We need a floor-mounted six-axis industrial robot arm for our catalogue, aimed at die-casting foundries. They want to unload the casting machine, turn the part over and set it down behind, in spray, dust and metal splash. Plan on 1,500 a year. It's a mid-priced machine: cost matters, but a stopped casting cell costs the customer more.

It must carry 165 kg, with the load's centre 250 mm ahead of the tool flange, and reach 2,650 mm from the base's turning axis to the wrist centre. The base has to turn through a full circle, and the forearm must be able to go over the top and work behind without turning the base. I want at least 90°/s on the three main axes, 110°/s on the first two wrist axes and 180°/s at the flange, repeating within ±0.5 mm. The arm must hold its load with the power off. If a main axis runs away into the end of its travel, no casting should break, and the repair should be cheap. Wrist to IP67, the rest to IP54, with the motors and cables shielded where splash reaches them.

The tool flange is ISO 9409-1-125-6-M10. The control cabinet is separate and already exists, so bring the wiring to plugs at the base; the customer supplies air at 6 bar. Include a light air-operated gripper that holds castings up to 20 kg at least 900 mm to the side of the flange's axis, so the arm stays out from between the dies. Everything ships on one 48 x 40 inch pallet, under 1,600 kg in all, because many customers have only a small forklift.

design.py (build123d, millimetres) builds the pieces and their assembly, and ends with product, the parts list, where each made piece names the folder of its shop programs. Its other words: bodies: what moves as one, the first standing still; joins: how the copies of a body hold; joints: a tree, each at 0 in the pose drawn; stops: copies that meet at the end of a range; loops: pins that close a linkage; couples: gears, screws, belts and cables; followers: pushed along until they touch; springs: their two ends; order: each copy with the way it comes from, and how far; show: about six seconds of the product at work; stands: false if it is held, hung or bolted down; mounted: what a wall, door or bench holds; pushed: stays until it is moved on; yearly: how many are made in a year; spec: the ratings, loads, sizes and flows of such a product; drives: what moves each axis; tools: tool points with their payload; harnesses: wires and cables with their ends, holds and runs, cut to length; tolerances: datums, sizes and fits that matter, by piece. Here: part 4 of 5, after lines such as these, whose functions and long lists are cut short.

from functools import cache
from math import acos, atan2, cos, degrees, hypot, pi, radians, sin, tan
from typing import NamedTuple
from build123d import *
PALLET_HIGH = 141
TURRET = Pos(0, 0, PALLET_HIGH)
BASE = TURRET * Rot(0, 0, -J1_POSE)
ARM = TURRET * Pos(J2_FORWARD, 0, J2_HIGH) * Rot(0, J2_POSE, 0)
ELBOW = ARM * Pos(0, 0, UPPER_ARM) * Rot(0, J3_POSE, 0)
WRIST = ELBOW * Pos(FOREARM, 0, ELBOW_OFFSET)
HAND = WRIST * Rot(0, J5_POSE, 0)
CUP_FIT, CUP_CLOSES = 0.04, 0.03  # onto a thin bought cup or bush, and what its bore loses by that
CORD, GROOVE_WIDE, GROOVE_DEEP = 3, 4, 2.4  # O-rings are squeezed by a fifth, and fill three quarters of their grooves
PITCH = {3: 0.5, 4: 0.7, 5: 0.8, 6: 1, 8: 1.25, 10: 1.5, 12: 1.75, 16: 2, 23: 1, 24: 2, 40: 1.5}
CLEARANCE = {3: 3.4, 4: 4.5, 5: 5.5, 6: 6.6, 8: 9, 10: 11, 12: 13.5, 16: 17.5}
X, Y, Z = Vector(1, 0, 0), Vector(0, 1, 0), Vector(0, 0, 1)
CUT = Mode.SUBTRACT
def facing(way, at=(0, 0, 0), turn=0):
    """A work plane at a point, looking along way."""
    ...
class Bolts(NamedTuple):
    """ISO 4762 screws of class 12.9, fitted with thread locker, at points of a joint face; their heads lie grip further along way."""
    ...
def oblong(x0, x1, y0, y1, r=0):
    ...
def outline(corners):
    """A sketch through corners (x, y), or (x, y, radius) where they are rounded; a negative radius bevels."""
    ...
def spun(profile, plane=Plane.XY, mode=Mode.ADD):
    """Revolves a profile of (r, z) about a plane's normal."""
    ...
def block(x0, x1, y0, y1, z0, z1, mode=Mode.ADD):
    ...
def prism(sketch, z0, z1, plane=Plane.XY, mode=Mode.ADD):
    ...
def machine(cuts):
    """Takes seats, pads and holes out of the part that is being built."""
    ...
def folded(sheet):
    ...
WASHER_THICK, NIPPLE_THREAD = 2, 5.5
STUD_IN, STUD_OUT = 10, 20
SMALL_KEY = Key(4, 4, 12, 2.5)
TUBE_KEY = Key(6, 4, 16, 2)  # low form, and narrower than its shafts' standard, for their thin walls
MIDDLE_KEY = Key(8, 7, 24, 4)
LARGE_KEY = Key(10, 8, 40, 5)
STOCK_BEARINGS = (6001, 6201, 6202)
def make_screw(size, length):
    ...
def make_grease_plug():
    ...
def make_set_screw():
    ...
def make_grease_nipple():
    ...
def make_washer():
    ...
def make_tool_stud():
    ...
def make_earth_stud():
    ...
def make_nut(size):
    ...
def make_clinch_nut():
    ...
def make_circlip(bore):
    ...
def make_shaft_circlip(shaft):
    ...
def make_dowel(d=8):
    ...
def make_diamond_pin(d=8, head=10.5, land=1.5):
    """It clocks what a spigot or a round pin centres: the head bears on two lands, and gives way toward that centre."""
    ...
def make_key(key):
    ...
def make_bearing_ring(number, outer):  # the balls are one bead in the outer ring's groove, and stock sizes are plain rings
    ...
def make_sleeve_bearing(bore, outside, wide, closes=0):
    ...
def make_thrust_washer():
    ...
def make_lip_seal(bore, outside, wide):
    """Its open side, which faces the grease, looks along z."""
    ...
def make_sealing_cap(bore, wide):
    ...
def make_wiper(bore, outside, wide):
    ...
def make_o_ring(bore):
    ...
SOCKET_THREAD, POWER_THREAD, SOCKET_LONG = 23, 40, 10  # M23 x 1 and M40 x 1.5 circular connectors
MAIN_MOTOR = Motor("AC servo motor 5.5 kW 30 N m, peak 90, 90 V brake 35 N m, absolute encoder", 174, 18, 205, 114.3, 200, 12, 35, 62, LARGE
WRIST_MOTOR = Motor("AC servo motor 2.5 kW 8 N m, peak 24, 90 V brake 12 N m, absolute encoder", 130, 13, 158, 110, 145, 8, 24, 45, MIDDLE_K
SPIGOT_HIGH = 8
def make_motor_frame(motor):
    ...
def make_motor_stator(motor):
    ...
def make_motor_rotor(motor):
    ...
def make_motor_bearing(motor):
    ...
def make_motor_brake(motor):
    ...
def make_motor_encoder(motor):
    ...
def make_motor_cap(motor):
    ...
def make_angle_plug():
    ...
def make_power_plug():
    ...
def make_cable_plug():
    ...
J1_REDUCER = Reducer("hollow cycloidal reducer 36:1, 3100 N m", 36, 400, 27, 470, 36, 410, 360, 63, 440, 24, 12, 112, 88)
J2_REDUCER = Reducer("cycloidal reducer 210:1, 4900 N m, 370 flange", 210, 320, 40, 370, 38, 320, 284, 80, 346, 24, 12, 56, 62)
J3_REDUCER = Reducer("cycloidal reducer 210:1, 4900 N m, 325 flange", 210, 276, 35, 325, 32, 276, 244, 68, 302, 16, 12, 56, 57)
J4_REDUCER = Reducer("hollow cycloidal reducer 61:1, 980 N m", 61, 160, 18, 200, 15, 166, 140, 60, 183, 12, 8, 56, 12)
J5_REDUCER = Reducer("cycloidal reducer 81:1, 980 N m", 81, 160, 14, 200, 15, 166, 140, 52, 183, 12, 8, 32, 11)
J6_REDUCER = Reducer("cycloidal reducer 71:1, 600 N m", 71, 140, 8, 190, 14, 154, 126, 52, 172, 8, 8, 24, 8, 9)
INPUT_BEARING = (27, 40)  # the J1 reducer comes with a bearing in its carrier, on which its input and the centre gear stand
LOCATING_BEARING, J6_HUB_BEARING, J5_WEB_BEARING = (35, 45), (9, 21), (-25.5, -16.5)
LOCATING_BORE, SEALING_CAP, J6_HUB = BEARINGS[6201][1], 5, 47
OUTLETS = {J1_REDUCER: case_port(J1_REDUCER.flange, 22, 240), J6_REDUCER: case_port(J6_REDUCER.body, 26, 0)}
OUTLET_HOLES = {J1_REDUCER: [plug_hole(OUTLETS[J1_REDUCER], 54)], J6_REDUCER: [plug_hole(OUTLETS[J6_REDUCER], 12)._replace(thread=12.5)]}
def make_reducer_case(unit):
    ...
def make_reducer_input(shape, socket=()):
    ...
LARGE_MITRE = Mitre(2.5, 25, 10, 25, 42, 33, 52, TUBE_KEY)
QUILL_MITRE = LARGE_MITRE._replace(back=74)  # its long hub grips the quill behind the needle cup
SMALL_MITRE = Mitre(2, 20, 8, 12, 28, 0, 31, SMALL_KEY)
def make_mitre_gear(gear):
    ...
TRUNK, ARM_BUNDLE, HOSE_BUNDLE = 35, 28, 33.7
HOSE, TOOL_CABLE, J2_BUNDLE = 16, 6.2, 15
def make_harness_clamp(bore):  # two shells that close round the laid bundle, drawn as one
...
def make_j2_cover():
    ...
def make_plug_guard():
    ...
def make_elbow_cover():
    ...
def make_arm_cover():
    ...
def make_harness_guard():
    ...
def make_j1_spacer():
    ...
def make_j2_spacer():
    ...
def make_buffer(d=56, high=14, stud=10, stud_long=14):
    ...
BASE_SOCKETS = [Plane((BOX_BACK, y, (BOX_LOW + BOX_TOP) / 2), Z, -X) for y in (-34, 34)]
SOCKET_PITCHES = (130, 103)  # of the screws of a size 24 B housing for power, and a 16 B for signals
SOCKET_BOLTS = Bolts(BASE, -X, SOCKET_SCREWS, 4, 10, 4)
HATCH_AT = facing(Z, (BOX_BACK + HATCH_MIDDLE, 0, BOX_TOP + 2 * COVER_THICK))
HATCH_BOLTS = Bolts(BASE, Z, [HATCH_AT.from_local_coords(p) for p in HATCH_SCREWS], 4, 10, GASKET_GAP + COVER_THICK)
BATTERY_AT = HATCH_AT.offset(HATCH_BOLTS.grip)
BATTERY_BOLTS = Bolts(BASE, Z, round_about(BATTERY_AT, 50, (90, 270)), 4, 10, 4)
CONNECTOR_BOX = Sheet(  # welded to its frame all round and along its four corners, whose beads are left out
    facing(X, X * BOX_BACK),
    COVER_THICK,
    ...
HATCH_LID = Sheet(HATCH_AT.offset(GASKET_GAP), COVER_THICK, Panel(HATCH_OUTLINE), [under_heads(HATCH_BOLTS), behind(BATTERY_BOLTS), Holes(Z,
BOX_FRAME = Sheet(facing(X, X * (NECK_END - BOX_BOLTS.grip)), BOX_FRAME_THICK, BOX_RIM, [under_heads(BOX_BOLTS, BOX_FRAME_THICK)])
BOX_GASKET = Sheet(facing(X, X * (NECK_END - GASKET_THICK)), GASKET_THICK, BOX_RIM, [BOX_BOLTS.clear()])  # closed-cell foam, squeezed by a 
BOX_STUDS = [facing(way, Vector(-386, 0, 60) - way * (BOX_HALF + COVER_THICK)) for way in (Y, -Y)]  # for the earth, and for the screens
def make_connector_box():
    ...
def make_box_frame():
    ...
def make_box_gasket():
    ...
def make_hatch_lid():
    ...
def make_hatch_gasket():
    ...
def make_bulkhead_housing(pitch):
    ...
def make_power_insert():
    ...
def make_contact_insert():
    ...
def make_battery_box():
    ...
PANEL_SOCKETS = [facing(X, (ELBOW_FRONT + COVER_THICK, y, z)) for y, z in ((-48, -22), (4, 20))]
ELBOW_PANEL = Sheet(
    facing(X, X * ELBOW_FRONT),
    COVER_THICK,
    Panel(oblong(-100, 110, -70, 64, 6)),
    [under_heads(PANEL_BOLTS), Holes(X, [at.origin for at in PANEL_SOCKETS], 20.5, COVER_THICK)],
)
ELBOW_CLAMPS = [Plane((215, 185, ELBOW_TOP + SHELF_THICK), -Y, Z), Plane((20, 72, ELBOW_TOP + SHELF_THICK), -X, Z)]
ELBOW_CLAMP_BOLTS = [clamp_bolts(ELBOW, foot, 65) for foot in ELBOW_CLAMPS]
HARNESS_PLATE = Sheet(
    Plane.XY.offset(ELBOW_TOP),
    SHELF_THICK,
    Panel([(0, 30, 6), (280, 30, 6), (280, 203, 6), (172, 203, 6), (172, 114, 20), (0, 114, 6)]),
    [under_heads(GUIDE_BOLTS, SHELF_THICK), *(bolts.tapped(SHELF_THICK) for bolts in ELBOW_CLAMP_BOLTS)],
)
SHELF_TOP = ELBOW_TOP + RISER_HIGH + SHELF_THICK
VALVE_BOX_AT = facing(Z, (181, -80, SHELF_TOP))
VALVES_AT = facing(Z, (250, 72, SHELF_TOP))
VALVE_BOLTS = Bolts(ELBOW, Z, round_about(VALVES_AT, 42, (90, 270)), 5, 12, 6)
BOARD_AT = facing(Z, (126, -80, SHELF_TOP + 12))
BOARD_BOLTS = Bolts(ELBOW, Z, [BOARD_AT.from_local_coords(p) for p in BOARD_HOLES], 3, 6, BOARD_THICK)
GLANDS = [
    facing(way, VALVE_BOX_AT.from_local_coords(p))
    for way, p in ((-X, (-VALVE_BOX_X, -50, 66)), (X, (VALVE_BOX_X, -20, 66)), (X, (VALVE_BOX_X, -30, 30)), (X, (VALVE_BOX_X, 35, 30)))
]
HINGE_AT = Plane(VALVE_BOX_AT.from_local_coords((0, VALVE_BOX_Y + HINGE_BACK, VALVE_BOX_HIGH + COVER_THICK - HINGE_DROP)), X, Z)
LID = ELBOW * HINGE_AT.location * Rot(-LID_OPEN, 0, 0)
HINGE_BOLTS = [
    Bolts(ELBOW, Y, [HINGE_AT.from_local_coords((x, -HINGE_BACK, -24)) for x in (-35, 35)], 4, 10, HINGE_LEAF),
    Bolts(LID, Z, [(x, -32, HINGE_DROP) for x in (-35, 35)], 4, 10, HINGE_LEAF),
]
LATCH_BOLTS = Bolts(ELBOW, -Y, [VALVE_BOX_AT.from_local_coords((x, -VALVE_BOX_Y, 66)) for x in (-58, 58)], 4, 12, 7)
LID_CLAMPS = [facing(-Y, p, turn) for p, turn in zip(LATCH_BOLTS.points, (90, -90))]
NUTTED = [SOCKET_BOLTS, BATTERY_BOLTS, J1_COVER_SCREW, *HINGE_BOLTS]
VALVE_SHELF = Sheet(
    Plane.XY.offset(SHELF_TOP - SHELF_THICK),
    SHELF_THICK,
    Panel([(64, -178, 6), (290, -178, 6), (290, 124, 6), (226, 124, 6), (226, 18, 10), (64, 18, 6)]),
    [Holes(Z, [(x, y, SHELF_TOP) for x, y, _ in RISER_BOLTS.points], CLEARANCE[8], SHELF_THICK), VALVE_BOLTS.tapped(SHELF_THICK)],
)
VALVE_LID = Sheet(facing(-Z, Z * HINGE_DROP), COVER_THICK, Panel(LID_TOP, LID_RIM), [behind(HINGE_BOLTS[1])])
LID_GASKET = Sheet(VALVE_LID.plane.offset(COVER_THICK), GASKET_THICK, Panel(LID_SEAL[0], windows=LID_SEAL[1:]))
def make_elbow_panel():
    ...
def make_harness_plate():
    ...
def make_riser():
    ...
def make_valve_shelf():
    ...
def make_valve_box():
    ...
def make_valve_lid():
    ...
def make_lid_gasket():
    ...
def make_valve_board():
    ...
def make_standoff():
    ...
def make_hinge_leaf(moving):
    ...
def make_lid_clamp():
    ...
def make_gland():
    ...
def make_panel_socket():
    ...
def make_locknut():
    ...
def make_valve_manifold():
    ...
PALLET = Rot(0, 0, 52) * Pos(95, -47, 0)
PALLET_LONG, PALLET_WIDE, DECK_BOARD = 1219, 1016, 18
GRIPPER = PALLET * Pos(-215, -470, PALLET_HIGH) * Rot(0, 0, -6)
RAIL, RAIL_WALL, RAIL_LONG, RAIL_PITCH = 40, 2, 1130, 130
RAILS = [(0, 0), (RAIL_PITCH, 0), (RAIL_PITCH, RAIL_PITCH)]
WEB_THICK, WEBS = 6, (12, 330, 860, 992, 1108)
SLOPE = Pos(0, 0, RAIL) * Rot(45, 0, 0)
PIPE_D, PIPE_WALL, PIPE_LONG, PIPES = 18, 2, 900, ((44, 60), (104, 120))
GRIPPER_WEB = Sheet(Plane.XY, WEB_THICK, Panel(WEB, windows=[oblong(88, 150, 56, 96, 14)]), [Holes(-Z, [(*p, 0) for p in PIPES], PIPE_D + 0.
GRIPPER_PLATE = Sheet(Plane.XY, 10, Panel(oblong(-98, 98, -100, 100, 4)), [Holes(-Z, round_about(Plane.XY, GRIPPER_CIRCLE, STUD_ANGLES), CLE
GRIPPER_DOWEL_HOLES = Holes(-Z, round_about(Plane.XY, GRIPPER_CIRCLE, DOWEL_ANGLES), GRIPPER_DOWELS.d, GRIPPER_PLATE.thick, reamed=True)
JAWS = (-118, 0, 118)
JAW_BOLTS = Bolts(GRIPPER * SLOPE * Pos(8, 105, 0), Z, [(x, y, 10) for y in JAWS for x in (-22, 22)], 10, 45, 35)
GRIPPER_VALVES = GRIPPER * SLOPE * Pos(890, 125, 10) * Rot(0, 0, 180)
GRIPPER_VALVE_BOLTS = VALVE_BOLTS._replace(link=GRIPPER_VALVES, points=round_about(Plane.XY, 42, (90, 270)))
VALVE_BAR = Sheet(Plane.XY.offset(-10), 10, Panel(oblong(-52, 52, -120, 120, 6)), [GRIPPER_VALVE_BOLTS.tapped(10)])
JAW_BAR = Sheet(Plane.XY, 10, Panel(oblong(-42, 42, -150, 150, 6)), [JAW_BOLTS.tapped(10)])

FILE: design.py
def make_pallet():
    x, y, top = PALLET_WIDE / 2, PALLET_LONG / 2, PALLET_HIGH - DECK_BOARD
    runners = [(-x, 127 - x), (-63, 63), (x - 127, x)]
    with BuildPart() as pallet:
        for x0, x1 in runners:
            block(x0, x1, -y, y, 0, DECK_BOARD)
            block(x0, x1, -y, y, top - DECK_BOARD, top)
            for y0, y1 in ((-y, 190 - y), (-48, 48), (y - 190, y)):
                block(x0, x1, y0, y1, DECK_BOARD, top)
        for y0 in (-y, y - 140):
            block(-x, x, y0, y0 + 140, 0, DECK_BOARD)
        with Locations((0, 0, top + DECK_BOARD / 2)), GridLocations(1, (PALLET_LONG - 123) / 8, 1, 9):
            Box(PALLET_WIDE, 123, DECK_BOARD)
    return pallet.part


@cache
def make_gripper_rail():
    with BuildPart() as rail:
        with BuildSketch(Plane.YZ):
            RectangleRounded(RAIL, RAIL, 2 * RAIL_WALL)
            RectangleRounded(RAIL - 2 * RAIL_WALL, RAIL - 2 * RAIL_WALL, RAIL_WALL, mode=CUT)
        extrude(amount=RAIL_LONG)
    return rail.part


@cache
def make_gripper_pipe():
    with BuildPart() as pipe:
        spun(oblong(PIPE_D / 2 - PIPE_WALL, PIPE_D / 2, 0, PIPE_LONG), facing(X))
    return pipe.part


@cache
def make_gripper_web():
    return folded(GRIPPER_WEB)


def make_gripper_plate():
    with BuildPart() as plate:
        add(folded(GRIPPER_PLATE))
        machine([GRIPPER_DOWEL_HOLES])
    return plate.part


def make_valve_bar():
    return folded(VALVE_BAR)


def make_jaw_bar():
    return folded(JAW_BAR)


@cache
def make_jaw_unit():  # its jaws are drawn fixed, without their slides
    with BuildPart() as jaw:
        prism(outline(oblong(-42, 42, -28, 28, 6)), 0, JAW_BOLTS.grip)
        with Locations((-22, 36, 22), (22, 36, 22)):
            Box(22, 18, 20)
        with Locations((-22, 0), (22, 0)):
            Hole(CLEARANCE[10] / 2)
    return jaw.part


# ---------------------------------------------------------------- small parts, by where they are used

SMALL_PARTS = []


def fit(use, body, piece, places):
    for place in places:
        number = 1 + sum(row[2] == piece for row in SMALL_PARTS)
        SMALL_PARTS.append((use, body, piece, f"{piece}-{number}", place))


def screw_up(use, body, *sets):
    for bolts in sets:
        fit(use, body, f"Screw M{bolts.size}x{bolts.length}", bolts.places())
        if any(bolts is other for other in NUTTED):
            fit(f"{use} nuts", body, f"Nut M{bolts.size}", [bolts.link * facing(-bolts.way, p).offset(COVER_THICK).location for p in bolts.points])


def placed(piece, shape):
    return [place * shape for _, _, kind, _, place in SMALL_PARTS if kind == piece]


def screws(size, length):
    return placed(f"Screw M{size}x{length}", make_screw(size, length))


def key_name(key):
    return f"Key {key.wide}x{key.high}x{key.long}"


def keys(key):
    return placed(key_name(key), make_key(key))


def key_up(use, body, link, seats):
    for key, d, z in seats:
        fit(use, body, key_name(key), [link * key.place(d, z)])


def bear(use, number, inner, outer, place):
    fit(use, inner, f"Bearing {number} inner", [place])
    fit(use, outer, f"Bearing {number} outer", [place])


def rings(number, outer):
    return placed(f"Bearing {number} {'outer' if outer else 'inner'}", make_bearing_ring(number, outer))


def used(*uses):
    return [name for use in uses for where, _, _, name, _ in SMALL_PARTS if where == use]


MOTOR_ON = {1: "turret", 2: "turret", 3: "elbow", 4: "elbow", 5: "elbow", 6: "elbow"}
CASE_ON = {1: "turret", 2: "turret", 3: "elbow", 4: "elbow", 5: "wrist", 6: "hand"}
CARRIER_ON = {1: "base", 2: "upper arm", 3: "upper arm", 4: "wrist", 5: "hand", 6: "flange"}
MOTOR_BOLTS = {1: J1_MOTOR_BOLTS, 2: J2_MOTOR_BOLTS, 3: J3_MOTOR_BOLTS} | WRIST_MOTOR_BOLTS
CASE_BOLTS = {1: J1_CASE_BOLTS, 2: J2_CASE_BOLTS, 3: J3_CASE_BOLTS, 4: J4_CASE_BOLTS, 5: J5_CASE_BOLTS, 6: J6_CASE_BOLTS}
MOTOR_OF = {n: MAIN_MOTOR if n in MAIN_AXES else WRIST_MOTOR for n in MOTORS}
PLUG_TURNS = {1: (150, 185), 2: (0, -5), 3: (0, -5), 4: (245, 275), 5: (305, 290), 6: (235, 260)}  # power, encoder
PLUGS = {
    n: [MOTORS[n] * socket.location * Rot(0, 0, turn) for socket, turn in zip((motor.power_socket, motor.encoder_socket), PLUG_TURNS[n])]
    for n, motor in MOTOR_OF.items()
}
TOOL_PLUGS = [ELBOW * at.offset(6).location * Rot(0, 0, turn) for at, turn in zip(PANEL_SOCKETS, (185, 305))]

for n, motor in MOTOR_OF.items():
    screw_up(f"J{n} motor screws", MOTOR_ON[n], MOTOR_BOLTS[n])
    screw_up(f"J{n} case screws", CASE_ON[n], CASE_BOLTS[n])
    screw_up(f"J{n} output screws", CARRIER_ON[n], *OUTPUTS[n][2])
    fit(f"J{n} dowel", CARRIER_ON[n], "Diamond pin", OUTPUTS[n][3].diamond(OUTPUTS[n][1].origin, -1))
    fit(f"J{n} case ring", CASE_ON[n], f"O ring {int(REDUCERS[n].spigot - 5)}", [CASES[n] * Pos(0, 0, -SPIGOT_HIGH / 2)])
    fit(f"J{n} motor ring", MOTOR_ON[n], f"O ring {int(motor.spigot - 5)}", [MOTORS[n] * Pos(0, 0, SPIGOT_HIGH / 2)])
    fit(f"J{n} plugs", MOTOR_ON[n], "Power plug" if n in MAIN_AXES else "Angle plug", PLUGS[n][:1])
    fit(f"J{n} plugs", MOTOR_ON[n], "Angle plug", PLUGS[n][1:])
    key_up(f"J{n} motor key", f"J{n} rotor", ROTORS[n], [(motor.key, motor.shaft, motor.key_at)])
for n, bore in FACE_RINGS.items():
    fit(f"J{n} face ring", CARRIER_ON[n], f"O ring {bore}", [CARRIERS[n] * Pos(0, 0, REDUCERS[n].output_at - GROOVE_DEEP / 2)])
for n, (seat, length) in PINION_SCREWS.items():
    screw_up(f"J{n} pinion screw", f"J{n} rotor", Bolts(ROTORS[n], Z, [Z * seat], 8, length, 0))

fit("tool plugs", "elbow", "Angle plug", TOOL_PLUGS)
screw_up("base clamp screws", "base", BASE_CLAMP_BOLTS)
screw_up("earth screw", "base", EARTH_BOLT)
fit("earth nut", "base", "Nut M6", [BASE * facing(-Z, EARTH_BOLT.points[0]).offset(2).location])
fit("box earth nuts", "base", "Nut M6", [BASE * at.offset(2).location for at in BOX_STUDS])
screw_up("box screws", "base", BOX_BOLTS)
screw_up("socket screws", "base", SOCKET_BOLTS)
screw_up("battery screws", "base", BATTERY_BOLTS)
screw_up("hatch screws", "base", HATCH_BOLTS)
screw_up("jaw screws", "base", JAW_BOLTS, GRIPPER_VALVE_BOLTS)
screw_up("outer trunnion screws", "turret", TRUNNION_BOLTS[0])
screw_up("inner trunnion screws", "turret", TRUNNION_BOLTS[1])
screw_up("turret clamp screws", "turret", TURRET_CLAMP_BOLTS[0])
screw_up("J2 clip screw", "turret", J2_CLIP_BOLT)
screw_up("bracket clamp screws", "turret", *TURRET_CLAMP_BOLTS[1:])
for k, bolts in enumerate(J1_COVER_BOLTS + J2_COVER_BOLTS):
    screw_up(f"cover screws {k}", "turret", bolts)
screw_up("cover top screw", "turret", J1_COVER_SCREW)
screw_up("crank screws", "upper arm", CRANK_BOLTS)
screw_up("cup screws", "upper arm", *CUP_BOLTS)
screw_up("arm side screws", "upper arm", ARM_COVER_BOLTS, *ARM_CLAMP_BOLTS)
screw_up("lid screws", "balancer", LID_BOLTS)
screw_up("root screws", "elbow", ROOT_BOLTS)
screw_up("panel screws", "elbow", PANEL_BOLTS)
screw_up("harness plate screws", "elbow", GUIDE_BOLTS, *ELBOW_CLAMP_BOLTS)
screw_up("hose clamp screws", "elbow", HOSE_CLAMP_BOLTS, CLIP_BOLTS)
screw_up("hood screws", "elbow", HOOD_BOLTS)
screw_up("riser screws", "elbow", RISER_BOLTS)
screw_up("valve screws", "elbow", VALVE_BOLTS)
screw_up("board screws", "elbow", BOARD_BOLTS)
screw_up("latch screws", "elbow", LATCH_BOLTS)
screw_up("box hinge screws", "elbow", HINGE_BOLTS[0])
screw_up("lid hinge screws", "box lid", HINGE_BOLTS[1])
screw_up("neck screws", "wrist", NECK_BOLTS)
screw_up("pad screws", "wrist", *PAD_BOLTS)
screw_up("tongue screws", "hand", TONGUE_BOLTS)
screw_up("round cover screws", "hand", ROUND_COVER_BOLTS)
screw_up("gear cover screws", "hand", GEAR_COVER_BOLTS)
screw_up("tool screws", "flange", TOOL_BOLTS)

fit("lid dowels", "balancer", "Dowel", LID_DOWELS.places()[:1])
fit("lid dowels", "balancer", "Diamond pin", LID_DOWELS.diamond(LID_DOWELS.points[0]))
fit("root dowel", "elbow", "Dowel", ROOT_DOWEL.places())
fit("neck dowel", "wrist", "Dowel", NECK_DOWEL.places())
fit("tongue dowels", "hand", "Tongue dowel", TONGUE_DOWELS.places())
fit("tool dowel", "flange", "Tool dowel", TOOL_DOWEL.places())
fit("gripper dowels", "flange", "Dowel", GRIPPER_DOWELS.places())
fit("gripper studs", "flange", "Tool stud", [HAND * facing(X, p).location for p in TOOL_STUDS.mouths])
fit("root washers", "elbow", "Washer M10", [place * Pos(0, 0, -WASHER_THICK) for place in ROOT_BOLTS.places()])
fit("stop circlips", "base", "Shaft circlip 45", [BASE * facing(way, STOP_AT.origin).offset(LUG_BACK + 0.55).location for way in (Y, -Y)])
fit("idler circlip", "hand", "Shaft circlip 12", [IDLER * Pos(0, 0, TRANSFER_FACE[1] + 0.05)])
fit("piston nut", "balancer rod", "Thin nut", [ROD * facing(-Z, Z * PISTON_FACE).location])
fit("eye lock", "balancer rod", "Set screw", [ROD * EYE_LOCK.location])
fit("hatch nuts", "base", "Clinch nut", [BASE * facing(-Z, p).offset(COVER_THICK).location for p in HATCH_BOLTS.points])
fit("grease nipples", "turret", "Grease nipple", [TURRET * at.location for at in (PEDESTAL_NIPPLE, *(pin.offset(PIN_TOP) for pin in TRUNNIONS))])
fit("grease nipples", "upper arm", "Grease nipple", [ARM * CRANK_AT.offset(PIN_TOP).location])
fit("case plugs", "balancer", "Grease plug", [BALANCER * at.location for at in CASE_PLUGS])
fit("latch nuts", "elbow", "Clinch nut", [ELBOW * facing(Y, p).offset(COVER_THICK).location for p in LATCH_BOLTS.points])
fit("root ring", "elbow", f"O ring {ROOT_SPIGOT - 5}", [ELBOW * ROOT_RING_AT.location])
fit("neck ring", "wrist", f"O ring {NECK_SPIGOT - 5}", [WRIST * NECK_RING_AT.location])
fit("port ring", "hand", f"O ring {PORT_RING}", [HAND * ROUND_COVER_AT.offset(-GROOVE_DEEP / 2).location])
fit("quill circlip", "wrist", "Circlip 72", [WRIST * facing(-X, QUILL_GROOVE.middle).offset(0.05).location])
GREASE_PLUGS = [("turret", TURRET, TURRET_PLUGS), ("upper arm", ARM, ARM_PLUGS), ("elbow", ELBOW, ELBOW_PLUGS + NOSE_PLUGS), ("hand", HAND, [*COVER_PLUGS, J6_INLET])]
GREASE_PLUGS += [(CASE_ON[n], CASES[n], [OUTLETS[REDUCERS[n]]]) for n in (1, 6)]
for body, link, planes in GREASE_PLUGS:
    fit("grease plugs", body, "Grease plug", [link * at.location for at in planes])

key_up("centre key", "J1 input", INPUTS[1], REDUCER_INPUTS[1][0].keyseats)
key_up("J5 input key", "J5 input", INPUTS[5], REDUCER_INPUTS[5][0].keyseats)
key_up("J6 input key", "J6 input", INPUTS[6], REDUCER_INPUTS[6][0].keyseats)
for n, shaft in ((4, J4_SHAFT), (5, J5_SHAFT), (6, J6_SHAFT)):
    key_up(f"J{n} shaft keys", f"J{n} shaft", SHAFTS, shaft.keyseats)
key_up("quill keys", "J5 shaft", QUILLS, J5_QUILL.keyseats)
key_up("spindle keys", "J6 shaft", QUILLS, J6_SPINDLE.keyseats)
for k, (place, housing) in enumerate(zip(CROSS_SHAFTS, ("wrist", "hand")), 1):
    key_up(f"cross keys {k}", f"cross shaft {k}", place, CROSS_SHAFT.keyseats)
    fit(f"cross circlip {k}", housing, "Circlip 47", [place * Pos(0, 0, CROSS_BEARINGS[1] + 12.05)])
    for end, z in zip(("inner", "outer"), CROSS_BEARINGS):
        bear(f"{end} cross bearing {k}", 6005, f"cross shaft {k}", housing, place * Pos(0, 0, z))

bear("centre bearing", 6822, "J1 input", "turret", TURRET * Pos(0, 0, CENTRE_BEARING_Z))
bear("input bearing", 6821, "J1 input", "base", CASES[1] * Pos(0, 0, INPUT_BEARING[0]))
bear("pinion bearing", 6904, "J1 rotor", "turret", TURRET * Pos(J1_MOTOR_XY + Z * PINION_BEARING_Z))
bear("rear shaft bearing", 6009, "J4 shaft", "elbow", SHAFTS * Pos(0, 0, REAR_BEARING_X))
bear("front shaft bearing", 6009, "J4 shaft", "elbow", SHAFTS * Pos(0, 0, FRONT_BEARING_X))
bear("J5 shaft bearing", 6906, "J5 shaft", "J4 shaft", SHAFTS * Pos(0, 0, STACK_GEARS[4].blank.start))
bear("J6 shaft bearing", 6202, "J6 shaft", "J5 shaft", SHAFTS * Pos(0, 0, STACK_GEARS[5].blank.start))
bear("tail bearing", 6301, "J6 shaft", "elbow", SHAFTS * Pos(0, 0, TAIL_BEARING_X))
bear("rear quill bearing", 6306, "J5 shaft", "wrist", QUILLS * Pos(0, 0, QUILL_BEARINGS[0]))
bear("front quill bearing", 6306, "J5 shaft", "wrist", QUILLS * Pos(0, 0, QUILL_BEARINGS[1]))
bear("J5 web bearing", 16008, "J5 input", "wrist", CASES[5] * Pos(0, 0, J5_WEB_BEARING[0]))
bear("J6 hub bearing", 6203, "J6 input", "flange", CASES[6] * Pos(0, 0, J6_HUB_BEARING[0]))
for n in (5, 6):
    bear(f"J{n} locating bearing", 6201, f"J{n} input", CARRIER_ON[n], CASES[n] * Pos(0, 0, LOCATING_BEARING[0]))
    for body, piece in ((f"J{n} input", "Shaft circlip 12"), (CARRIER_ON[n], f"Circlip {LOCATING_BORE}")):
        fit(f"J{n} input circlips", body, piece, [CASES[n] * Pos(0, 0, LOCATING_BEARING[1] + 0.05)])
bear("journal bearing", 6812, "wrist", "hand", WRIST * facing(Y, Y * (JOURNAL_END - 10)).location)
for k in (1, 2):
    bear(f"idler bearing {k}", 6001, "hand", "idler", IDLER * Pos(0, 0, TRANSFER_FACE[0] + 8 * (k - 1)))

SLIDER = BASE * Pos(STOP_AT.origin)
CRANK_PIN_AT = ARM * CRANK_AT.location
EYE_AT = ROD * facing(X).location
ARM_BUNDLE_CLAMPS = [link * at.location for link, feet in ((TURRET, BRACKET_CLAMPS), (ARM, ARM_CLAMPS), (ELBOW, ELBOW_CLAMPS)) for at in feet]
LEAD_PLUG = GRIPPER * Pos(408, -115, 70 - PALLET_HIGH)

if __name__ == "__main__":
    assembly = Compound(
        children=[
            PALLET * make_pallet(),  # Pallet-1
            BASE * make_base(),  # Base-1
            BASE * make_cable_pipe(),  # Cable pipe-1
            BASE * CONNECTOR_BOX.plane.location * make_connector_box(),  # Connector box-1
            BASE * BOX_FRAME.plane.location * make_box_frame(),  # Box frame-1
            BASE * BOX_GASKET.plane.offset((GASKET_THICK - GASKET_GAP) / 2).location * make_box_gasket(),  # Box gasket-1
            *[BASE * at.location * make_earth_stud() for at in BOX_STUDS],  # Earth stud
            BASE * HATCH_LID.plane.location * make_hatch_lid(),  # Hatch lid-1
            BASE * HATCH_AT.offset((GASKET_GAP - GASKET_THICK) / 2).location * make_hatch_gasket(),  # Hatch gasket-1
            BASE * BASE_SOCKETS[0].location * make_bulkhead_housing(SOCKET_PITCHES[0]),  # Power housing-1
            BASE * BASE_SOCKETS[0].location * make_power_insert(),  # Power insert-1
            BASE * BASE_SOCKETS[1].location * make_bulkhead_housing(SOCKET_PITCHES[1]),  # Bulkhead housing-1
            BASE * BASE_SOCKETS[1].location * make_contact_insert(),  # Contact insert-1
            BASE * BATTERY_AT.location * make_battery_box(),  # Battery box-1
            BASE * BASE_CLAMP.location * make_harness_clamp(TRUNK),  # Base clamp-1
            BASE * CLAMP_PLATE_AT.location * make_clamp_plate(),  # Clamp plate-1
            SLIDER * make_swing_stop(),  # Swing stop-1
            *[SLIDER * facing(way).location * make_crush_tube() for way in (-Y, Y)],  # Crush tube
            BASE * STOP_AT.location * make_stop_pin(),  # Stop pin-1
            TURRET * make_turret(),  # Turret-1
            TURRET * make_centre_gear(),  # Centre gear-1
            J1_ROTOR * make_j1_pinion(),  # J1 pinion-1
            TURRET * facing(-Z, Z * (PIPE_SEAL_Z + 12)).location * make_lip_seal(90, 115, 12),  # Pipe seal-1
            *[TURRET * at.location * make_buffer() for at in J2_BUFFERS],  # Buffer
            TURRET * J2_CLIP.location * make_cable_clip(J2_BUNDLE),  # Bundle clip-1
            TURRET * TURRET_CLAMP.location * make_harness_clamp(TRUNK),  # Trunk clamp-1
            *[place * make_harness_clamp(ARM_BUNDLE) for place in ARM_BUNDLE_CLAMPS],  # Harness clamp
            *[place * CLAMP_COVER.plane.location * make_clamp_cover() for place in ARM_BUNDLE_CLAMPS[:4]],  # Clamp cover
            TURRET * J1_COVER.plane.location * make_j1_cover(),  # J1 cover-1
            TURRET * J2_COVER.plane.location * make_j2_cover(),  # J2 cover-1
            TURRET * PLUG_GUARD.plane.location * make_plug_guard(),  # Plug guard-1
            *[place * make_j1_spacer() for place in spacer_places(J1_COVER_BOLTS)],  # J1 spacer
            *[place * make_j2_spacer() for place in spacer_places(J2_COVER_BOLTS)],  # J2 spacer
            ARM * make_upper_arm(),  # Upper arm-1
            *[ARM * at.location * make_crush_cup() for at in J3_CUPS],  # Crush cup
            ARM * ARM_COVER.plane.location * make_arm_cover(),  # Arm cover-1
            ARM * HARNESS_GUARD.plane.location * make_harness_guard(),  # Harness guard-1
            CRANK_PIN_AT * make_crank_pin(),  # Crank pin-1
            *[TURRET * at.location * make_trunnion_pin() for at in TRUNNIONS],  # Trunnion pin

            BALANCER * make_balancer_case(),  # Balancer case-1
            BALANCER * BALANCER_LID.plane.location * make_balancer_lid(),  # Balancer lid-1
            BALANCER * make_guide_tube(),  # Guide tube-1
            *[BALANCER * Pos(0, 0, z) * make_guide_bush() for z in GUIDE_BUSHES],  # Guide bush
            BALANCER * Pos(0, 0, WIPER_SEAT) * make_wiper(*WIPER),  # Rod wiper-1
            *[BALANCER * facing(way).offset(TRUNNION_FACE - TRUNNION_BEARING[2]).location * make_sleeve_bearing(*TRUNNION_BEARING) for way in (X, -X)],  # Trunnion bearing
            ROD * make_balancer_rod(),  # Balancer rod-1
            ROD * make_piston(),  # Piston-1
            ROD * make_rod_eye(),  # Rod eye-1
            *[ROD * facing(way).offset(EYE_WIDE / 2 - EYE_BEARING[2]).location * make_sleeve_bearing(*EYE_BEARING) for way in (-X, X)],  # Eye bearing
            ROD * Pos(0, 0, PISTON_FACE) * make_outer_spring(),  # Outer spring-1
            ROD * Pos(0, 0, PISTON_FACE + SPRING_SEATS["middle"]) * make_middle_spring(),  # Middle spring-1
            ROD * Pos(0, 0, PISTON_FACE + SPRING_SEATS["inner"]) * make_inner_spring(),  # Inner spring-1
            ELBOW * make_elbow_housing(),  # Elbow housing-1
            ELBOW * ELBOW_COVER.plane.location * make_elbow_cover(),  # Elbow cover-1
            ELBOW * ELBOW_PANEL.plane.location * make_elbow_panel(),  # Elbow panel-1
            *[ELBOW * at.location * make_panel_socket() for at in PANEL_SOCKETS],  # Panel socket
            ELBOW * HARNESS_PLATE.plane.location * make_harness_plate(),  # Harness plate-1
            ELBOW * make_riser(),  # Riser-1
            ELBOW * VALVE_SHELF.plane.location * make_valve_shelf(),  # Valve shelf-1
            ELBOW * VALVE_BOX_AT.location * make_valve_box(),  # Valve box-1
            LID * VALVE_LID.plane.location * make_valve_lid(),  # Valve lid-1
            LID * LID_GASKET.plane.location * make_lid_gasket(),  # Lid gasket-1
            ELBOW * HINGE_AT.location * make_hinge_leaf(False),  # Hinge box leaf-1
            LID * make_hinge_leaf(True),  # Hinge lid leaf-1
            *[ELBOW * at.location * make_lid_clamp() for at in LID_CLAMPS],  # Lid clamp
            *[ELBOW * at.location * make_gland() for at in GLANDS],  # Gland
            *[ELBOW * at.offset(-COVER_THICK - 4).location * make_locknut() for at in GLANDS + PANEL_SOCKETS],  # Locknut
            ELBOW * BOARD_AT.location * make_valve_board(),  # Valve board-1
            *[ELBOW * Pos(p.X, p.Y, SHELF_TOP) * make_standoff() for p in BOARD_BOLTS.points],  # Standoff
            ELBOW * VALVES_AT.location * make_valve_manifold(),  # Valve manifold-1
            ELBOW * make_forearm(),  # Forearm-1
            ELBOW * HOSE_CLAMP.location * make_harness_clamp(HOSE_BUNDLE),  # Hose clamp-1
            *[ELBOW * at.location * make_cable_clip(TOOL_CABLE) for at in CABLE_CLIPS],  # Cable clip
            *[ELBOW * at.location * make_lip_seal(*SHAFT_SEAL) for at in SHAFT_SEALS],  # Shaft seal
            SHAFTS * make_j4_shaft(),  # J4 shaft-1
            SHAFTS * make_j5_shaft(),  # J5 shaft-1
            SHAFTS * make_j6_shaft(),  # J6 shaft-1
            SHAFTS * Pos(0, 0, STEADY_BUSH_X) * make_sleeve_bearing(16, 20, 20),  # Steady bush-1
            SHAFTS * make_j4_gear(),  # J4 gear-1
            SHAFTS * make_j5_gear(),  # J5 gear-1
            SHAFTS * make_j6_gear(),  # J6 gear-1
            ROTORS[4] * make_j4_pinion(),  # J4 pinion-1
            ROTORS[5] * make_j5_pinion(),  # J5 pinion-1
            ROTORS[6] * make_j6_pinion(),  # J6 pinion-1
            QUILLS * make_j4_adapter(),  # J4 adapter-1
            QUILLS * Pos(0, 0, SLEEVE_SEAL_X) * make_lip_seal(40, 55, 8),  # Sleeve seal-1
            WRIST * make_wrist_body(),  # Wrist body-1
            *[WRIST * at.location * make_stop_pad() for at in STOP_PADS],  # Stop pad
            QUILLS * make_j5_sleeve(),  # J5 sleeve-1
            QUILLS * make_j6_sleeve(),  # J6 sleeve-1
            QUILLS * make_j5_quill(),  # J5 quill-1
            QUILLS * make_j6_spindle(),  # J6 spindle-1
            *[QUILLS * Pos(0, 0, x) * make_sleeve_bearing(*NEEDLE_CUP, CUP_CLOSES) for x in NEEDLE_CUPS],  # Needle cup
            QUILLS * Pos(0, 0, J5_QUILL.end) * make_thrust_washer(),  # Thrust washer-1
            WRIST * facing(-X).location * make_mitre_gear(QUILL_MITRE),  # Quill mitre-1
            INPUTS[5] * Pos(0, 0, J5_SEAT) * make_mitre_gear(LARGE_MITRE),  # Large mitre-1
            *[place * make_mitre_gear(SMALL_MITRE) for place in (WRIST * facing(-X).location, *CROSS_SHAFTS, INPUTS[6] * Pos(0, 0, CROSS_X - J6_SEAT))],  # Small mitre
            *[place * make_cross_shaft() for place in CROSS_SHAFTS],  # Cross shaft
            *[place * make_transfer_gear() for place in CROSS_SHAFTS],  # Transfer gear
            IDLER * make_idler_gear(),  # Idler gear-1
            IDLER * make_idler_pin(),  # Idler pin-1
            HAND * make_tilting_housing(),  # Tilting housing-1
            HAND * facing(Y, Y * (GEAR_ARM_INNER + 1)).location * make_lip_seal(60, 78, 8),  # Journal seal-1
            HAND * make_side_plate(),  # Side plate-1
            HAND * ROUND_COVER_AT.location * make_round_cover(),  # Round cover-1
            HAND * make_gear_cover(),  # Gear cover-1
            HAND * facing(-Y, COVER_GROOVE.middle).offset(-GROOVE_DEEP / 2).location * make_cover_ring(),  # Cover ring-1
            FLANGES * make_tool_flange(),  # Tool flange-1
            FLANGES * make_tool_plate(),  # Tool plate-1
            *[GRIPPER * Pos(0, y + RAIL / 2, z + RAIL / 2) * make_gripper_rail() for y, z in RAILS],  # Gripper rail
            *[GRIPPER * Plane.YZ.offset(x).location * make_gripper_web() for x in WEBS],  # Gripper web
            *[GRIPPER * Pos(0, y, z) * make_gripper_pipe() for y, z in PIPES],  # Gripper pipe
            GRIPPER * SLOPE * Pos(1055, 120, 0) * make_gripper_plate(),  # Gripper plate-1
            GRIPPER_VALVES * VALVE_BAR.plane.location * make_valve_bar(),  # Valve bar-1
            GRIPPER_VALVES * make_valve_manifold(),  # Gripper manifold-1
            JAW_BOLTS.link * make_jaw_bar(),  # Jaw bar-1
            *[JAW_BOLTS.link * Pos(0, y, JAW_BAR.thick) * Rot(0, 0, 180 * (y > 0)) * make_jaw_unit() for y in JAWS],  # Jaw unit
            LEAD_PLUG * make_cable_plug(),  # Cable plug-1
            *[MOTORS[n] * make_motor_frame(MAIN_MOTOR) for n in MAIN_AXES],  # Main motor frame
            *[MOTORS[n] * make_motor_stator(MAIN_MOTOR) for n in MAIN_AXES],  # Main motor stator
            *[MOTORS[n] * make_motor_brake(MAIN_MOTOR) for n in MAIN_AXES],  # Main motor brake
            *[MOTORS[n] * make_motor_encoder(MAIN_MOTOR) for n in MAIN_AXES],  # Main motor encoder
            *[MOTORS[n] * make_motor_cap(MAIN_MOTOR) for n in MAIN_AXES],  # Main motor cap
            *[ROTORS[n] * make_motor_rotor(MAIN_MOTOR) for n in MAIN_AXES],  # Main motor rotor
            *[MOTORS[n] * Pos(0, 0, z) * make_motor_bearing(MAIN_MOTOR) for n in MAIN_AXES for z in (-20, -MAIN_MOTOR.long - 10)],  # Main motor bearing
            *[MOTORS[n] * make_motor_frame(WRIST_MOTOR) for n in WRIST_AXES],  # Wrist motor frame
            *[MOTORS[n] * make_motor_stator(WRIST_MOTOR) for n in WRIST_AXES],  # Wrist motor stator
            *[MOTORS[n] * make_motor_brake(WRIST_MOTOR) for n in WRIST_AXES],  # Wrist motor brake
            *[MOTORS[n] * make_motor_encoder(WRIST_MOTOR) for n in WRIST_AXES],  # Wrist motor encoder
            *[MOTORS[n] * make_motor_cap(WRIST_MOTOR) for n in WRIST_AXES],  # Wrist motor cap
            *[ROTORS[n] * make_motor_rotor(WRIST_MOTOR) for n in WRIST_AXES],  # Wrist motor rotor
            *[MOTORS[n] * Pos(0, 0, z) * make_motor_bearing(WRIST_MOTOR) for n in WRIST_AXES for z in (-20, -WRIST_MOTOR.long - 10)],  # Wrist motor bearing
            CASES[1] * make_reducer_case(J1_REDUCER),  # J1 reducer case-1
            CARRIERS[1] * make_carrier(1),  # J1 reducer carrier-1
            INPUTS[1] * make_reducer_input(*REDUCER_INPUTS[1]),  # J1 reducer input-1
            *discs(1),  # J1 reducer disc
            *cranks(1),  # J1 reducer crank
            *main_bearings(1),  # J1 reducer bearing
            CASES[2] * make_reducer_case(J2_REDUCER),  # J2 reducer case-1
            CARRIERS[2] * make_carrier(2),  # J2 reducer carrier-1
            INPUTS[2] * make_reducer_input(*REDUCER_INPUTS[2]),  # J2 reducer input-1
            *discs(2),  # J2 reducer disc
            *cranks(2),  # J2 reducer crank
            *main_bearings(2),  # J2 reducer bearing
            CASES[3] * make_reducer_case(J3_REDUCER),  # J3 reducer case-1
            CARRIERS[3] * make_carrier(3),  # J3 reducer carrier-1
            INPUTS[3] * make_reducer_input(*REDUCER_INPUTS[3]),  # J3 reducer input-1
            *discs(3),  # J3 reducer disc
            *cranks(3),  # J3 reducer crank
            *main_bearings(3),  # J3 reducer bearing
            CASES[4] * make_reducer_case(J4_REDUCER),  # J4 reducer case-1
            CARRIERS[4] * make_carrier(4),  # J4 reducer carrier-1
            INPUTS[4] * make_reducer_input(*REDUCER_INPUTS[4]),  # J4 reducer input-1
            *discs(4),  # J4 reducer disc
            *cranks(4),  # J4 reducer crank
            *main_bearings(4),  # J4 reducer bearing
            CASES[5] * make_reducer_case(J5_REDUCER),  # J5 reducer case-1
            CARRIERS[5] * make_carrier(5),  # J5 reducer carrier-1
            INPUTS[5] * make_reducer_input(*REDUCER_INPUTS[5]),  # J5 reducer input-1
            *discs(5),  # J5 reducer disc
            *cranks(5),  # J5 reducer crank
            *main_bearings(5),  # J5 reducer bearing
            CASES[6] * make_reducer_case(J6_REDUCER),  # J6 reducer case-1
            CARRIERS[6] * make_carrier(6),  # J6 reducer carrier-1
            INPUTS[6] * make_reducer_input(*REDUCER_INPUTS[6]),  # J6 reducer input-1
            *discs(6),  # J6 reducer disc
            *cranks(6),  # J6 reducer crank
            *main_bearings(6),  # J6 reducer bearing
            CARRIERS[6] * Pos(0, 0, J6_REDUCER.output_at - SEALING_CAP) * make_sealing_cap(LOCATING_BORE, SEALING_CAP),  # Sealing cap-1
            *rings(6001, False),  # Bearing 6001 inner
            *rings(6001, True),  # Bearing 6001 outer
            *rings(6005, False),  # Bearing 6005 inner
            *rings(6005, True),  # Bearing 6005 outer
            *rings(6009, False),  # Bearing 6009 inner
            *rings(6009, True),  # Bearing 6009 outer
            *rings(6201, False),  # Bearing 6201 inner
            *rings(6201, True),  # Bearing 6201 outer
            *rings(6202, False),  # Bearing 6202 inner
            *rings(6202, True),  # Bearing 6202 outer
            *rings(6203, False),  # Bearing 6203 inner
            *rings(6203, True),  # Bearing 6203 outer
            *rings(6301, False),  # Bearing 6301 inner
            *rings(6301, True),  # Bearing 6301 outer
            *rings(6306, False),  # Bearing 6306 inner
            *rings(6306, True),  # Bearing 6306 outer
            *rings(6812, False),  # Bearing 6812 inner
            *rings(6812, True),  # Bearing 6812 outer
            *rings(6821, False),  # Bearing 6821 inner
            *rings(6821, True),  # Bearing 6821 outer
            *rings(6822, False),  # Bearing 6822 inner
            *rings(6822, True),  # Bearing 6822 outer
            *rings(6904, False),  # Bearing 6904 inner
            *rings(6904, True),  # Bearing 6904 outer
            *rings(6906, False),  # Bearing 6906 inner
            *rings(6906, True),  # Bearing 6906 outer
            *rings(16008, False),  # Bearing 16008 inner
            *rings(16008, True),  # Bearing 16008 outer
            *placed("Shaft circlip 12", make_shaft_circlip(12)),  # Shaft circlip 12
            *placed("Shaft circlip 45", make_shaft_circlip(45)),  # Shaft circlip 45
            *placed("Circlip 32", make_circlip(32)),  # Circlip 32
            *placed("Circlip 47", make_circlip(47)),  # Circlip 47
            *placed("Circlip 72", make_circlip(72)),  # Circlip 72
            *placed("O ring 20", make_o_ring(20)),  # O ring 20
            *placed("O ring 52", make_o_ring(52)),  # O ring 52
            *placed("O ring 105", make_o_ring(105)),  # O ring 105
            *placed("O ring 109", make_o_ring(109)),  # O ring 109
            *placed("O ring 121", make_o_ring(121)),  # O ring 121
            *placed("O ring 135", make_o_ring(135)),  # O ring 135
            *placed("O ring 145", make_o_ring(145)),  # O ring 145
            *placed("O ring 155", make_o_ring(155)),  # O ring 155
            *placed("O ring 271", make_o_ring(271)),  # O ring 271
            *placed("O ring 315", make_o_ring(315)),  # O ring 315
            *placed("O ring 395", make_o_ring(395)),  # O ring 395
            *keys(SMALL_KEY),  # Key 4x4x12
            *keys(TUBE_KEY),  # Key 6x4x16
            *keys(MIDDLE_KEY),  # Key 8x7x24
            *keys(LARGE_KEY),  # Key 10x8x40
            *screws(3, 6),  # Screw M3x6
            *screws(4, 10),  # Screw M4x10
            *screws(4, 12),  # Screw M4x12
            *screws(5, 12),  # Screw M5x12
            *screws(5, 16),  # Screw M5x16
            *screws(6, 12),  # Screw M6x12
            *screws(6, 16),  # Screw M6x16
            *screws(6, 20),  # Screw M6x20
            *screws(6, 30),  # Screw M6x30
            *screws(6, 65),  # Screw M6x65
            *screws(6, 70),  # Screw M6x70
            *screws(6, 110),  # Screw M6x110
            *screws(8, 20),  # Screw M8x20
            *screws(8, 25),  # Screw M8x25
            *screws(8, 35),  # Screw M8x35
            *screws(8, 40),  # Screw M8x40
            *screws(8, 60),  # Screw M8x60
            *screws(8, 70),  # Screw M8x70
            *screws(8, 80),  # Screw M8x80
            *screws(10, 20),  # Screw M10x20
            *screws(10, 25),  # Screw M10x25
            *screws(10, 30),  # Screw M10x30
            *screws(10, 35),  # Screw M10x35
            *screws(10, 45),  # Screw M10x45
            *screws(12, 30),  # Screw M12x30
            *screws(12, 35),  # Screw M12x35
            *screws(12, 45),  # Screw M12x45
            *screws(12, 50),  # Screw M12x50
            *screws(12, 55),  # Screw M12x55
            *screws(16, 50),  # Screw M16x50
            *screws(16, 55),  # Screw M16x55
            *placed("Angle plug", make_angle_plug()),  # Angle plug
            *placed("Grease plug", make_grease_plug()),  # Grease plug
            *placed("Power plug", make_power_plug()),  # Power plug
            *placed("Grease nipple", make_grease_nipple()),  # Grease nipple
            *placed("Set screw", make_set_screw()),  # Set screw
            *placed("Tool stud", make_tool_stud()),  # Tool stud
            *placed("Washer M10", make_washer()),  # Washer M10
            *placed("Dowel", make_dowel()),  # Dowel
            *placed("Diamond pin", make_diamond_pin()),  # Diamond pin
            *placed("Tool dowel", make_dowel(TOOL_DOWEL.d)),  # Tool dowel
            *placed("Tongue dowel", make_dowel(TONGUE_DOWELS.d)),  # Tongue dowel
            *placed("Nut M4", make_nut(4)),  # Nut M4
            *placed("Nut M6", make_nut(6)),  # Nut M6
            *placed("Thin nut", make_nut(ROD_THREAD)),  # Thin nut
            *placed("Clinch nut", make_clinch_nut()),  # Clinch nut
        ]
    )

# ---------------------------------------------------------------- pieces

YELLOW, BLACK, DARK, GREY = "#f0d21e paint", "#26272b paint", "#3c3c40 paint", "#a9aeb6 paint"
IRON, RACE_STEEL, SHAFT_STEEL, MILD, SHEET = "ductile iron", "case-hardening steel 16MnCr5", "alloy steel 42CrMo4", "mild steel S235", "steel DC01"
MADE = [
    (IRON, BLACK, ["Base"]),
    (IRON, YELLOW, ["Turret", "Upper arm", "Balancer case", "Elbow housing"]),
    (IRON, DARK, ["Wrist body", "Tilting housing", "Side plate"]),
    ("aluminium A356", YELLOW, ["Forearm"]),  # the foundry solution-treats and ages it to T6
    ("aluminium 6061-T6", YELLOW, ["Round cover", "Gear cover"]),
    ("aluminium 6061-T6", "aluminium", ["J1 spacer", "J2 spacer"]),
    ("aluminium 6061-T6", DARK, ["Riser"]),
    (SHAFT_STEEL, "steel", ["Centre gear", "J1 pinion", "J4 pinion", "J5 pinion", "J6 pinion", "J4 gear", "J5 gear", "J6 gear"]),
    (SHAFT_STEEL, "steel", ["Transfer gear", "Idler gear"]),
    (RACE_STEEL, "steel", ["J6 spindle"]),
    (RACE_STEEL, "blackened steel", ["Crank pin", "Trunnion pin"]),
    (SHAFT_STEEL, "steel", ["J4 shaft", "J5 shaft", "J6 shaft", "J5 quill", "J5 sleeve", "J6 sleeve", "Cross shaft", "Idler pin"]),  # quenched and tempered as sold
    (SHAFT_STEEL, "blackened steel", ["Stop pin"]),
    (SHAFT_STEEL, "chrome", ["Balancer rod"]),
    ("steel C45", "blackened steel", ["Cable pipe", "Guide tube", "Piston", "Rod eye", "Tool flange", "Tool plate"]),
    ("steel C45", DARK, ["J4 adapter"]),
    ("phosphor bronze", "bronze", ["Guide bush"]),
    ("spring steel", BLACK, ["Outer spring", "Middle spring", "Inner spring"]),
    (SHAFT_STEEL, "blackened steel", ["Swing stop"]),  # the casting grade, which the foundry quenches and tempers
    (MILD, BLACK, ["Clamp plate", "Box frame"]),
    ("foam", "black rubber", ["Box gasket"]),
    (MILD, YELLOW, ["Balancer lid"]),
    (MILD, DARK, ["Harness plate", "Valve shelf", "Gripper rail", "Gripper web", "Gripper pipe", "Jaw bar", "Valve bar"]),
    (MILD, "#77777c paint", ["Gripper plate"]),
    (SHEET, YELLOW, ["J1 cover", "J2 cover", "Plug guard", "Elbow cover", "Arm cover", "Harness guard", "Elbow panel"]),
    (SHEET, BLACK, ["Connector box"]),
    (SHEET, GREY, ["Valve box", "Valve lid"]),
    ("FR4", "green plastic", ["Valve board"]),
    (MILD, BLACK, ["Crush tube", "Crush cup"]),
    (SHEET, BLACK, ["Hatch lid"]),
    ("foam", "black rubber", ["Hatch gasket", "Lid gasket"]),
    ("steel C45", "blackened steel", ["Stop pad"]),
    (SHEET, YELLOW, ["Clamp cover"]),
]
PIECES = {name: {"folder": name.lower().replace(" ", "_"), "material": material, "finish": finish} for material, finish, names in MADE for name in names}


def buy(piece, name, finish="steel", material="steel", **more):
    PIECES[piece] = {"bought": name, "finish": finish, "material": material, **more}


def threads_of(sets):
    return [
        {"male": False, "d": holes.d, "pitch": PITCH[holes.d], "from": Vector(p), "to": Vector(p) - holes.way * holes.thread}
        for holes in sets
        for p in holes.mouths
    ]


def thread(male, d, pitch, z0, z1, plane=Plane.XY):
    return {"male": male, "d": d, "pitch": pitch, "from": plane.offset(z0).origin, "to": plane.offset(z1).origin}


for size, motor in (("Main", MAIN_MOTOR), ("Wrist", WRIST_MOTOR)):
    grams = 10 * motor.kg
    power, encoder = (thread(True, d, PITCH[d], 0, SOCKET_LONG, at) for d, at in ((motor.socket, motor.power_socket), (SOCKET_THREAD, motor.encoder_socket)))
    eyebolts = threads_of(motor.eyebolt_holes) if motor is MAIN_MOTOR else []
    buy(f"{size} motor frame", motor.name, "#161618 paint", "aluminium", grams=34 * grams, threads=[power, *eyebolts])
    buy(f"{size} motor stator", motor.name, "copper", grams=(28 if motor is MAIN_MOTOR else 18) * grams)
    buy(f"{size} motor rotor", motor.name, grams=21 * grams, threads=[thread(False, 8, PITCH[8], motor.shaft_long, motor.shaft_long - 20)])
    buy(f"{size} motor brake", motor.name, "zinc steel", grams=13 * grams)
    buy(f"{size} motor bearing", motor.name, grams=grams)
    buy(f"{size} motor encoder", motor.name, "green plastic", "aluminium", grams=grams)
    buy(f"{size} motor cap", motor.name, "#d8322a paint", "aluminium", grams=3 * grams, threads=[encoder])
for n, unit in REDUCERS.items():
    grams, (_, plane, sets, _, _) = 10 * unit.kg, OUTPUTS[n]
    buy(f"J{n} reducer case", unit.name, "blackened steel", grams=34 * grams, threads=threads_of(OUTLET_HOLES.get(unit, ())))
    buy(f"J{n} reducer carrier", unit.name, grams=(32 if n == 6 else 39) * grams, threads=threads_of([bolts.tapped().within(plane) for bolts in sets]))
    for part, share in (("input", 2), ("disc", 6), ("crank", 1.7), ("bearing", 1.5)):
        buy(f"J{n} reducer {part}", unit.name, grams=share * grams)
for piece in {row[2] for row in SMALL_PARTS}:
    words = piece.split()
    if words[0] == "Screw":
        PIECES[piece] = {"bought": f"ISO4762 {words[1]}", "finish": "blackened steel"}
    elif words[0] == "Bearing":
        clearance = " C3" * (words[1] == "6009")  # the J4 shaft's rear bearing is pressed on both rings
        buy(piece, f"BEARING {words[1]}" if int(words[1]) in STOCK_BEARINGS else f"deep groove ball bearing {words[1]}{clearance}")
    elif words[0] == "Key":
        buy(piece, f"parallel key DIN 6885 A {words[1]}")
    elif words[0] == "Circlip":
        buy(piece, f"retaining ring for bores (circlip) DIN 472 {words[1]}", "blackened steel", "spring steel", flexible=True)
    elif words[0] == "Shaft":
        buy(piece, f"retaining ring for shafts (circlip) DIN 471 {words[2]}", "blackened steel", "spring steel", flexible=True)
    elif words[0] == "O":
        buy(piece, f"ORING {words[2]}x3", "black rubber", "rubber NBR")
PIECES["Balancer rod"]["threads"] = [thread(True, ROD_THREAD, 2, *ends) for ends in ROD_THREADS]

PIECES["Piston"]["threads"] = [thread(False, ROD_THREAD, 2, PISTON_FACE, PISTON.end)]
PIECES["Rod eye"]["threads"] = threads_of([EYE_THREAD])
PIECES["Dowel"] = {"bought": "ISO2338 8x16"}
buy("Diamond pin", "diamond locating pin 8x21.5, hardened and ground, p6 shank")
PIECES["Tool dowel"] = {"bought": "ISO2338 10x20"}
PIECES["Tongue dowel"] = {"bought": "ISO2338 12x24"}
PIECES["Nut M4"] = {"bought": "ISO4032 M4"}
PIECES["Nut M6"] = {"bought": "ISO4032 M6"}
PIECES["Thin nut"] = {"bought": "ISO4035 M24x2"}
PIECES["Set screw"] = {"bought": "ISO4026 M8x10", "finish": "blackened steel"}
PIECES["Washer M10"] = {"bought": "ISO7089 M10", "finish": "blackened steel"}  # 300 HV: a preload of 50 kN puts 230 MPa on the forearm
PIECES["Earth stud"] = {"bought": "STUD M6x16"}
PIECES["Clinch nut"] = {"bought": "CLINCH M4"}
PIECES["Standoff"] = {"bought": "STANDOFF M3x12"}
for ring in ("inner", "outer"):
    buy(f"Bearing 6821 {ring}", J1_REDUCER.name)
    buy(f"Bearing 6203 {ring}", J6_REDUCER.name)
buy("Tool stud", "stud DIN 939 M8 x 20, 10.9", "blackened steel", threads=[thread(True, 8, PITCH[8], 0, -STUD_IN)])
buy("Grease nipple", "grease nipple DIN 71412 A M8", "zinc steel", threads=[thread(True, 8, PITCH[8], 0, -NIPPLE_THREAD)])
buy("Rod wiper", "metal-cased rod wiper seal 50x60x7", "black rubber", "rubber NBR")
buy("Grease plug", "screw plug M10 x 10 with hexagon socket, coated with thread sealant", "blackened steel", threads=[thread(True, 10, PITCH[10], 0, -10)])
for piece, size in (("Pipe", "90x115x12"), ("Shaft", "52x68x8"), ("Sleeve", "40x55x8"), ("Journal", "60x78x8")):
    buy(f"{piece} seal", f"radial shaft seal DIN 3760 {size}", "black rubber", "rubber NBR")
buy("Sealing cap", f"end cap seal VK {LOCATING_BORE}x{SEALING_CAP}", "black rubber", "rubber NBR")
buy("Cover ring", "O-ring 138 x 3, laid in an oblong groove", "black rubber", "rubber NBR")
buy("Steady bush", "sintered bronze bush ISO 2795 16x20x20", "bronze", "sintered bronze")
buy("Thrust washer", "bronze thrust washer 12x24x2", "bronze", "phosphor bronze")
buy("Needle cup", "drawn cup needle bearing HK 1212")
buy("Trunnion bearing", "sealed needle roller bearing RNA 4906-RSR, 35x47x17")
buy("Eye bearing", "sealed needle roller bearing RNA 4907-RSR, 42x55x20")
buy("Large mitre", "hardened mitre gear, module 2.5, 25 teeth")
buy("Quill mitre", "hardened mitre gear with long hub, module 2.5, 25 teeth")
buy("Small mitre", "hardened mitre gear, module 2, 20 teeth")
buy("Buffer", "rubber stop buffer 56 x 14, stud M10", "black rubber", "rubber NBR", threads=[thread(True, 10, PITCH[10], 0, -14)])
for piece, bore in (("Base clamp", TRUNK), ("Trunk clamp", TRUNK), ("Harness clamp", ARM_BUNDLE), ("Hose clamp", HOSE_BUNDLE)):
    buy(piece, f"cable clamp DIN 3015, bore {bore}", "black plastic", "PA6")
buy("Cable clip", "P-clip for 6 mm cable, M6", "black plastic", "PA6")
buy("Bundle clip", f"P-clip for {J2_BUNDLE} mm bundle, M6", "black plastic", "PA6")
buy("Cable plug", "moulded cord plug 7/8 in, five poles", "black plastic", "PA6")
buy("Angle plug", "M23 angled cable plug", "dark grey paint", "zinc", grams=110, threads=[thread(False, SOCKET_THREAD, 1, 0, SOCKET_LONG + 1)])
buy("Power plug", "M40 angled cable plug 70 A", "dark grey paint", "aluminium", grams=260, threads=[thread(False, POWER_THREAD, 1.5, 0, SOCKET_LONG + 1)])
buy("Panel socket", "M23 panel socket", "nickel", "zinc", threads=[thread(True, 20, 1.5, 0, -9), thread(True, SOCKET_THREAD, 1, 6, 6 + SOCKET_LONG)])
buy("Gland", "cable gland M20 x 1.5", "grey plastic", "PA6", threads=[thread(True, 20, 1.5, 0, -9)])
buy("Locknut", "gland locknut M20 x 1.5", "nickel", "brass", threads=[thread(False, 20, 1.5, 0, 4)])
POWER_CONNECTOR = "heavy-duty modular bulkhead connector, size 24 B: 12 poles 40 A 10 mm2, 24 poles 10 A 2.5 mm2, first-make earth frame"
buy("Power housing", POWER_CONNECTOR, GREY, "aluminium", grams=190)
buy("Power insert", POWER_CONNECTOR, "grey plastic", "PC", grams=280)
buy("Bulkhead housing", "heavy-duty bulkhead connector, size 16 B", GREY, "aluminium", grams=150)
buy("Contact insert", "heavy-duty bulkhead connector, size 16 B", "grey plastic", "PC", grams=120)
buy("Battery box", "encoder backup battery box 6 V, four alkaline D cells, with fuse 1 A", "black plastic", "ABS", grams=680)
buy("Valve manifold", "manifold of three 3/2 solenoid valves 24 V 1 W", DARK, "aluminium", grams=800)
buy("Gripper manifold", "manifold of three flow control valves with two pressure switches 24 V", DARK, "aluminium", grams=800)
buy("Hinge box leaf", "torque hinge 100 mm, 2 N m", "zinc steel")
buy("Hinge lid leaf", "torque hinge 100 mm, 2 N m", "zinc steel")
buy("Lid clamp", "enclosure cover clamp", "blackened steel")
buy("Jaw unit", "single-acting pneumatic parallel gripper, 84 mm", "#77777c paint", "aluminium", grams=550)
buy("Pallet", "block pallet 48 x 40 in", "#3f8fd6 paint", "pine", grams=28000)


def copies(piece, count):
    return [f"{piece}-{k}" for k in range(1, count + 1)]


def motor_part(axis, part):
    return f"{'Main' if axis in MAIN_AXES else 'Wrist'} motor {part}-{(axis - 1) % 3 + 1}"


def motor_fixed(axis):
    bearing, _, k = motor_part(axis, "bearing").rpartition("-")
    return [*(motor_part(axis, part) for part in ("frame", "stator", "brake", "encoder", "cap")), *(f"{bearing}-{2 * int(k) - j}" for j in (1, 0))]


def on_motor_shaft(axis):
    return f"J{axis} reducer input-1" if axis in (2, 3) else f"J{axis} pinion-1"


def carried(axis):
    return [name for part, count in (("carrier", 1), ("disc", 2), ("crank", 3), ("bearing", 2)) for name in copies(f"J{axis} reducer {part}", count)]


def ones(*pieces):
    return [f"{piece}-1" for piece in pieces]


CLAMPS = copies("Harness clamp", len(ARM_BUNDLE_CLAMPS))
CLAMP_COVERS = copies("Clamp cover", 4)
CRUSH_TUBES, CRUSH_CUPS, STUDS = copies("Crush tube", 2), copies("Crush cup", 2), copies("Earth stud", 2)
SPRING_COPIES = [f"{which.title()} spring-1" for which in SPRINGS]
BODIES = {
    "base": ones("Base"),
    "swing stop": ones("Swing stop") + CRUSH_TUBES,
    "turret": ones("Turret", "Pipe seal", "Bundle clip", "Trunk clamp", "J1 cover", "J2 cover", "Plug guard")
    + [*copies("Buffer", 2), *copies("J1 spacer", 4), *copies("J2 spacer", 4), *copies("Trunnion pin", 2), *CLAMPS[:2], *CLAMP_COVERS[:2]],
    "upper arm": ones("Upper arm", "Arm cover", "Harness guard", "Crank pin") + CLAMPS[2:4] + CLAMP_COVERS[2:] + CRUSH_CUPS,
    "balancer": ones("Balancer case", "Balancer lid", "Guide tube", "Rod wiper") + SPRING_COPIES + copies("Guide bush", 2) + copies("Trunnion bearing", 2),
    "balancer rod": ones("Balancer rod", "Piston", "Rod eye") + copies("Eye bearing", 2),
    "elbow": ones("Elbow housing", "Forearm", "Elbow cover", "Elbow panel", "Harness plate", "Riser", "Valve shelf", "Valve box", "Hinge box leaf")
    + [*ones("Valve board", "Valve manifold", "Hose clamp"), *copies("Panel socket", 2), *copies("Lid clamp", 2), *copies("Gland", 4), *copies("Locknut", 6)]
    + [*copies("Standoff", 4), *copies("Shaft seal", 2), *copies("Cable clip", 2), *CLAMPS[4:]],
    "box lid": ones("Valve lid", "Lid gasket", "Hinge lid leaf"),
    "wrist": ones("Wrist body", "J4 adapter", "Sleeve seal") + copies("Stop pad", 2),
    "hand": ones("Tilting housing", "Side plate", "Round cover", "Gear cover", "Cover ring", "Idler pin", "Journal seal"),
    "flange": ones("Tool flange", "Tool plate", "Sealing cap"),
    "J1 input": ones("J1 reducer input", "Centre gear"),
    "J4 shaft": ones("J4 shaft", "J4 gear", "J4 reducer input"),
    "J5 shaft": ones("J5 shaft", "J5 gear", "J5 sleeve", "J5 quill", "Quill mitre", "Steady bush", "Thrust washer") + copies("Needle cup", 2),
    "J6 shaft": ones("J6 shaft", "J6 gear", "J6 sleeve", "J6 spindle", "Small mitre"),
    "J5 input": ["J5 reducer input-1", "Large mitre-1"],
    "J6 input": ["J6 reducer input-1", "Small mitre-4"],
    "cross shaft 1": ["Cross shaft-1", "Transfer gear-1", "Small mitre-2"],
    "cross shaft 2": ["Cross shaft-2", "Transfer gear-2", "Small mitre-3"],
    "idler": ones("Idler gear"),
}
for n in MOTORS:
    BODIES[f"J{n} rotor"] = [motor_part(n, "rotor"), on_motor_shaft(n)]
    BODIES[MOTOR_ON[n]] += motor_fixed(n)
    BODIES[CASE_ON[n]].append(f"J{n} reducer case-1")
    BODIES[CARRIER_ON[n]] += carried(n)
for _, body, _, name, _ in SMALL_PARTS:
    BODIES[body].append(name)

# ---------------------------------------------------------------- joins

# What the inner and the outer ring are pressed to; None where the ring slides, or is bonded.
BEARING_SEATS = {
    "centre bearing": ("J1 reducer input-1", None),
    "pinion bearing": ("J1 pinion-1", None),
    "tail bearing": (None, "Elbow housing-1"),
    "rear shaft bearing": ("J4 shaft-1", "Forearm-1"),
    "front shaft bearing": ("J4 shaft-1", None),
    "J5 shaft bearing": ("J5 shaft-1", None),
    "J6 shaft bearing": ("J6 shaft-1", None),
    "rear quill bearing": ("J5 quill-1", None),
    "front quill bearing": ("J5 quill-1", None),
    "journal bearing": (None, "Tilting housing-1"),
    "J5 web bearing": ("J5 reducer input-1", None),
    **{f"J{n} locating bearing": (f"J{n} reducer input-1", None) for n in (5, 6)},
    **{f"{end} cross bearing {k}": (f"Cross shaft-{k}", None) for end in ("inner", "outer") for k in (1, 2)},
    **{f"idler bearing {k}": (None, "Idler gear-1") for k in (1, 2)},
}
